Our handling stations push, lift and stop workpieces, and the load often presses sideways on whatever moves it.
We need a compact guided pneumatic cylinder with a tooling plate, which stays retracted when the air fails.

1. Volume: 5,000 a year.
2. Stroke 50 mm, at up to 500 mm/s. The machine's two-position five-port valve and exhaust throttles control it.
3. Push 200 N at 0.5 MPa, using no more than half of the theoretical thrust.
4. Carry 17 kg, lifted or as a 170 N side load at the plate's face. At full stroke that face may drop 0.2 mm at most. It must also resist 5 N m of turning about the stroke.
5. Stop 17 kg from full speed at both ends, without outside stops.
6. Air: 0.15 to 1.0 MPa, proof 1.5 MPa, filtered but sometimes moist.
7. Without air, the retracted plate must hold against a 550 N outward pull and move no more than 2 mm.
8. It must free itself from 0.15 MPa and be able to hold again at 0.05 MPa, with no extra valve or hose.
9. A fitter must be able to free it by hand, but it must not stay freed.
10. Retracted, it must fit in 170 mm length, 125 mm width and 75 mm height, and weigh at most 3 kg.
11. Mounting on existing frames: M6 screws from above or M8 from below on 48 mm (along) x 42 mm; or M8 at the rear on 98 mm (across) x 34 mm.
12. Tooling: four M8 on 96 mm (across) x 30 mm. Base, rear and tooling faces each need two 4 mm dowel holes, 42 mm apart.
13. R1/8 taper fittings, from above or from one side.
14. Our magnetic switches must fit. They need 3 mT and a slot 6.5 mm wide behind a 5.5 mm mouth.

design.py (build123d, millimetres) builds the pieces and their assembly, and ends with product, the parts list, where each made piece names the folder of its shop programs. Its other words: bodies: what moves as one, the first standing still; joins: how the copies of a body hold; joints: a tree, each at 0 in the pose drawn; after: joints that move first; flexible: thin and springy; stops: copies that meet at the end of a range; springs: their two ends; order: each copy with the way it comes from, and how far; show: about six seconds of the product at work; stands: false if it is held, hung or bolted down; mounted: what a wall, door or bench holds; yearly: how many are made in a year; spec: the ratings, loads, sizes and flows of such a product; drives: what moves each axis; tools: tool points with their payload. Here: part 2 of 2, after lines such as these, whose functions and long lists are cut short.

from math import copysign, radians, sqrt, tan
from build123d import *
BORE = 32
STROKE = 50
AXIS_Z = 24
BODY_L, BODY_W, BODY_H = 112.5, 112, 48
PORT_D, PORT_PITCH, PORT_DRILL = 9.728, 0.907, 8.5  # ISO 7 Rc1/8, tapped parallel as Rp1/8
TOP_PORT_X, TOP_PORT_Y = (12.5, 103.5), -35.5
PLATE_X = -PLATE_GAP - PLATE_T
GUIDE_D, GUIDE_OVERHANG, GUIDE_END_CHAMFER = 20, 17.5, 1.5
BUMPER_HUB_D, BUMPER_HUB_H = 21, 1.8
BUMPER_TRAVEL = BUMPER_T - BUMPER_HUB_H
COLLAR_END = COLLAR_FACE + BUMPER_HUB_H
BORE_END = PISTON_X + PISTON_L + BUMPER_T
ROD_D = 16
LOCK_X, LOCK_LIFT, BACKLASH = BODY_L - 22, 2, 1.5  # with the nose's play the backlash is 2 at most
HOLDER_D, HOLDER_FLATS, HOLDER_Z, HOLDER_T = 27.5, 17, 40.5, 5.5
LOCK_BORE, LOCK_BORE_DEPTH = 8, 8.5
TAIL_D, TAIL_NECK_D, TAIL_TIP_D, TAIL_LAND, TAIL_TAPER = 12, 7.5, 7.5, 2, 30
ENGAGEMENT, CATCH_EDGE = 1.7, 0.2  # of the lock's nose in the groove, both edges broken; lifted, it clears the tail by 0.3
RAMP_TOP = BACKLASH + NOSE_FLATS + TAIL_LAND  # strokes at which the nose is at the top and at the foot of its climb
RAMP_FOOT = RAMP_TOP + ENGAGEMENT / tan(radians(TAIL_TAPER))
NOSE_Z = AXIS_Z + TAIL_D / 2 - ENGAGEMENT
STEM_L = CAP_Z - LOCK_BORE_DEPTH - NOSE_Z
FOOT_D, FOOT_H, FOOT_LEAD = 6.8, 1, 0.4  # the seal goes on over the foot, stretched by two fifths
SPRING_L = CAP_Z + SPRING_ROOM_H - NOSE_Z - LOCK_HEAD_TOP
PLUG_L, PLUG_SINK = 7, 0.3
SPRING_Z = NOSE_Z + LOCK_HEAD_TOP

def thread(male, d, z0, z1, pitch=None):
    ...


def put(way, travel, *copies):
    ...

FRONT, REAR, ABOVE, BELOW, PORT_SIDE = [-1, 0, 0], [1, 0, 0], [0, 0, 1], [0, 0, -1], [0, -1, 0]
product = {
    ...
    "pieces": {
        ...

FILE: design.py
        "Port plug": {"bought": "R1/8 hexagon socket pipe plug with sealant", "material": "steel", "finish": "nickel", "grams": 3.3,
                      "threads": [thread(True, PORT_D, 0, -PLUG_L, PORT_PITCH)]},
        "Retaining ring": {"bought": "DIN 472 34x1.5 internal circlip", "material": "spring steel", "finish": "blackened steel", "grams": 3.2, "flexible": True},
        "Guide bush": {"bought": "sintered bronze plain bush 20 x 25 x 20, oil filled", "material": "sintered bronze", "finish": "bronze", "grams": 24},
        "Rear bush": {"bought": "sintered bronze plain bush 20 x 23 x 20, oil filled", "material": "sintered bronze", "finish": "bronze", "grams": 14},
        "Rod bush": {"bought": "wrapped bronze plain bush 16 x 18 x 6", "material": "phosphor bronze", "finish": "bronze", "grams": 2.7},
        "Piston seal": {"bought": "double-acting pneumatic piston seal 32 x 24 x 3", "material": "rubber NBR", "finish": "black rubber", "grams": 1.1},
        "Rod seal": {"bought": "pneumatic U-cup rod seal 16 x 20 x 2.2", "material": "rubber NBR", "finish": "black rubber", "grams": 0.2},
        "Lock seal": {"bought": "low-friction pneumatic U-cup seal 5 x 8 x 2", "material": "rubber NBR", "finish": "black rubber", "grams": 0.05},
        "Wear ring": {"bought": "piston wear ring 32 x 29 x 2.5, split", "material": "acetal (POM)", "finish": "white plastic", "grams": 0.5, "flexible": True},
        "Lock bumper": {"bought": "urethane washer 6 x 12 x 1", "material": "TPU", "finish": "#c8b070 plastic", "grams": 0.1},
        "Magnet ring": {"bought": "rubber-bonded ferrite magnet ring 31.2 x 25 x 3.5, Br 0.25 T, split", "finish": "dark grey rubber", "grams": 3.4,
                        "material": "rubber NBR"},  # ferrite powder bonded in nitrile rubber
        "Collar gasket": {"bought": "ORING 31x1", "material": "rubber NBR"},
        "Head gasket": {"bought": "ORING 33.5x1", "material": "rubber NBR"},
        "Piston gasket": {"bought": "ORING 9.5x1.5", "material": "rubber NBR"},
        "Holder gasket": {"bought": "ORING 12x1", "material": "rubber NBR"},
        "Ball": {"bought": "BALL 3.5"},
    },
    "bodies": {
        "frame": ["Body-1"],
        "slide": ["Plate-1", "Guide rod-1", "Guide rod-2", "Guide bolt-1", "Guide bolt-2", "Plate bolt-1", "Piston rod-1", "Piston-1",
                  "Piston gasket-1", "Piston seal-1", "Magnet ring-1", "Wear ring-1", "Bumper-2", "Lock tail-1"],
        "lock": ["Lock piston-1", "Lock seal-1", "Release bolt-1"],  # the bolt is an accessory that comes out for running
    },
    "joins": [
        *[[f"{piece}-{n}", "Body-1", "press"] for piece in ("Rear bush", "Guide bush", "Felt holder") for n in (1, 2)],  # each to its shoulder
        ["Ball-1", "Body-1", "press"],
        ["Label-1", "Body-1", "glue"],
        ["Rod bush-1", "Collar-1", "press"],
        ["Bumper-1", "Collar-1", "snap"],
        ["Bumper-2", "Piston-1", "snap"],
        ["Rubber cap-1", "Lock cap-1", "snap"],
        ["Plate bolt-1", "Piston rod-1", "glue"],  # thread adhesive, 21.6 N m
        ["Lock tail-1", "Piston rod-1", "glue"],  # thread adhesive, 10 N m
        *[[f"Guide bolt-{n}", f"Guide rod-{n}", "glue"] for n in (1, 2)],  # thread adhesive, 40 N m
    ],
    "joints": [
        # With the lock down, the plate still has up to 2 mm of backlash, and it comes home from anywhere
        {"name": "stroke", "type": "slide", "on": "frame", "moves": "slide", "at": [0, 0, AXIS_Z], "axis": FRONT, "range": [0, STROKE], "after": {"lock": LOCK_LIFT}},
        {"name": "lock", "type": "slide", "on": "frame", "moves": "lock", "at": [LOCK_X, 0, HOLDER_Z], "axis": ABOVE, "range": [0, LOCK_LIFT]},
    ],
    "stops": [
        {"joint": "stroke", "at": 0, "between": ["Bumper-2", "Body-1"]},
        {"joint": "stroke", "at": STROKE, "between": ["Piston-1", "Bumper-1"]},
        {"joint": "lock", "at": 0, "between": ["Lock piston-1", "Lock holder-1"]},
        {"joint": "lock", "at": LOCK_LIFT, "between": ["Lock piston-1", "Lock bumper-1"]},
    ],
    "springs": [{"copy": "Lock spring-1", "from": ["lock", [LOCK_X, 0, SPRING_Z]], "to": ["frame", [LOCK_X, 0, SPRING_Z + SPRING_L]]}],
    # Supply: air at 0.5 MPa (rated) to 1.0 MPa (peak) from a 5/2 valve of the machine; nothing on board is electric.
    # The machine's exhaust throttles set the speed, and its guard covers the gap behind the plate.
    # The lock has no valve of its own: head-side air gives it 7.5 N at 0.15 MPa, which lifts it, and 2.5 N at 0.05 MPa, which its spring overcomes.
    # Each bumper (3.4 kN/mm) stops 17 kg from 500 mm/s at 0.5 MPa, 2.8 J, in 1.3 of its 1.7 mm and with 4.4 kN.
    # These are the forces from the rear ports, extending; the front ports retract with 302 and 603 N
    "drives": [{"joint": "stroke", "by": ["Body-1", "Piston-1"], "rated": 402, "peak": 804, "speed": 500}],
    "tools": [{"on": "Plate-1", "at": [PLATE_X, 0, AXIS_Z], "payload_kg": 17}],  # as side load, or pushed upward at 0.5 MPa
    "order": [  # bore, seals, rods, bushes and lock piston take grade 2 lithium grease as they go in
        {"put": ["Body-1"]},
        put(FRONT, 90, "Rear bush-1", "Rear bush-2"),
        put(FRONT, 30, "Guide bush-1", "Guide bush-2"),
        put(FRONT, 15, "Felt-1", "Felt-2"),
        put(FRONT, 15, "Felt holder-1", "Felt holder-2"),
        put(REAR, 10, "Ball-1"),
        put(PORT_SIDE, 15, "Port plug-1", "Port plug-2"),
        {"group": "piston", "steps": [
            {"put": ["Piston-1"]},
            put(FRONT, 10, "Magnet ring-1"),
            put(REAR, 15, "Piston seal-1"),
            put(REAR, 10, "Wear ring-1"),
            put(FRONT, 15, "Piston gasket-1"),
            put(REAR, 10, "Bumper-2"),
            put(FRONT, 15, "Piston rod-1"),
            put(REAR, 25, "Lock tail-1")]},
        put(FRONT, 110, "@piston"),
        {"group": "collar", "steps": [
            {"put": ["Collar-1"]},
            put(REAR, 15, "Rod bush-1"),
            put(FRONT, 10, "Rod seal-1"),
            put(REAR, 15, "Collar gasket-1"),
            put(REAR, 10, "Bumper-1")]},
        put(FRONT, 35, "@collar"),
        put(FRONT, 20, "Retaining ring-1"),
        put(REAR, 15, "Head gasket-1"),
        put(REAR, 15, "Head cover-1"),
        put(REAR, 10, "Retaining ring-2"),
        put(ABOVE, 15, "Holder gasket-1"),
        put(ABOVE, 25, "Lock holder-1"),
        put(ABOVE, 15, "Lock screw-1", "Lock screw-2"),
        {"group": "lock piston", "steps": [{"put": ["Lock piston-1"]}, put(BELOW, 20, "Lock seal-1")]},
        put(ABOVE, 25, "@lock piston"),
        put(ABOVE, 10, "Lock bumper-1"),
        put(ABOVE, 15, "Lock spring-1"),
        {"group": "cap", "steps": [{"put": ["Lock cap-1"]}, put(ABOVE, 10, "Rubber cap-1")]},
        put(ABOVE, 20, "@cap"),
        put(ABOVE, 15, "Lock screw-3", "Lock screw-4"),
        put(ABOVE, 25, "Release bolt-1"),
        put(FRONT, 150, "Guide rod-1", "Guide rod-2"),
        put(FRONT, 15, "Plate-1"),
        put(FRONT, 35, "Guide bolt-1", "Guide bolt-2"),  # tightened with the slide at home, so that the bushes align the rods; a key holds each rod from the rear
        put(FRONT, 30, "Plate bolt-1"),
        put(ABOVE, 10, "Label-1"),
    ],
    # Air lifts the lock and extends the plate; on the way home the tail's taper lifts the lock, which then drops into its groove.
    "show": [
        {"move": {"lock": LOCK_LIFT}, "seconds": 0.6},
        {"move": {"stroke": STROKE}, "seconds": 1.8},
        {"move": {"lock": 0}, "seconds": 0.8},
        {"move": {"stroke": RAMP_FOOT}, "seconds": 1.4, "steady": True},
        {"move": {"stroke": RAMP_TOP, "lock": ENGAGEMENT}, "seconds": 0.2, "steady": True},
        {"move": {"stroke": 0}, "seconds": 0.6},
        {"move": {"lock": 0}, "seconds": 0.6},
    ],
    "stands": False,
    "mounted": ["Body-1"],
    "spec": {
        "size": [BODY_L + GUIDE_OVERHANG - PLATE_X, BODY_W, None],
        "grams": 2500,
        "mates": [["Body-1", "G1/8"], ["Body-1", "M8"], ["Plate-1", "M8"]],  # the ports are Rp1/8, for R1/8 taper fittings
        "work": [{"drive": "stroke", "by": "fluid", "out": "stroke", "travel": STROKE, "newtons": 200, "rated": 402}],
        "loads": [
            {"in": "Body-1", "bar": 10},
            {"on": "Plate-1", "newtons": 170, "way": BELOW, "at": [PLATE_X, 0, AXIS_Z]},  # side load
            {"on": "Plate-1", "newtons": 550, "way": FRONT, "at": [PLATE_X, 0, AXIS_Z]},  # held by the lock
        ],
        "flows": [  # rod side, head side and lock; each ends in its chamber, which fills and vents by the same port
            {"of": "air", "bar": 10, "in": [TOP_PORT_X[0], TOP_PORT_Y, BODY_H - 2], "out": [COLLAR_END + STROKE / 2, 0, AXIS_Z + (BORE + ROD_D) / 4], "bore": 2},
            {"of": "air", "bar": 10, "in": [TOP_PORT_X[1], TOP_PORT_Y, BODY_H - 2], "out": [BORE_END - BUMPER_TRAVEL / 2, 0, AXIS_Z + (TAIL_D + BUMPER_HUB_D) / 4], "bore": 1.5},
            {"of": "air", "bar": 10, "in": [TOP_PORT_X[1], TOP_PORT_Y, BODY_H - 2], "out": [LOCK_X + (FOOT_D + LOCK_BORE) / 4, 0, NOSE_Z + STEM_L + FOOT_H / 2], "bore": 0.5},
        ],
    },
}
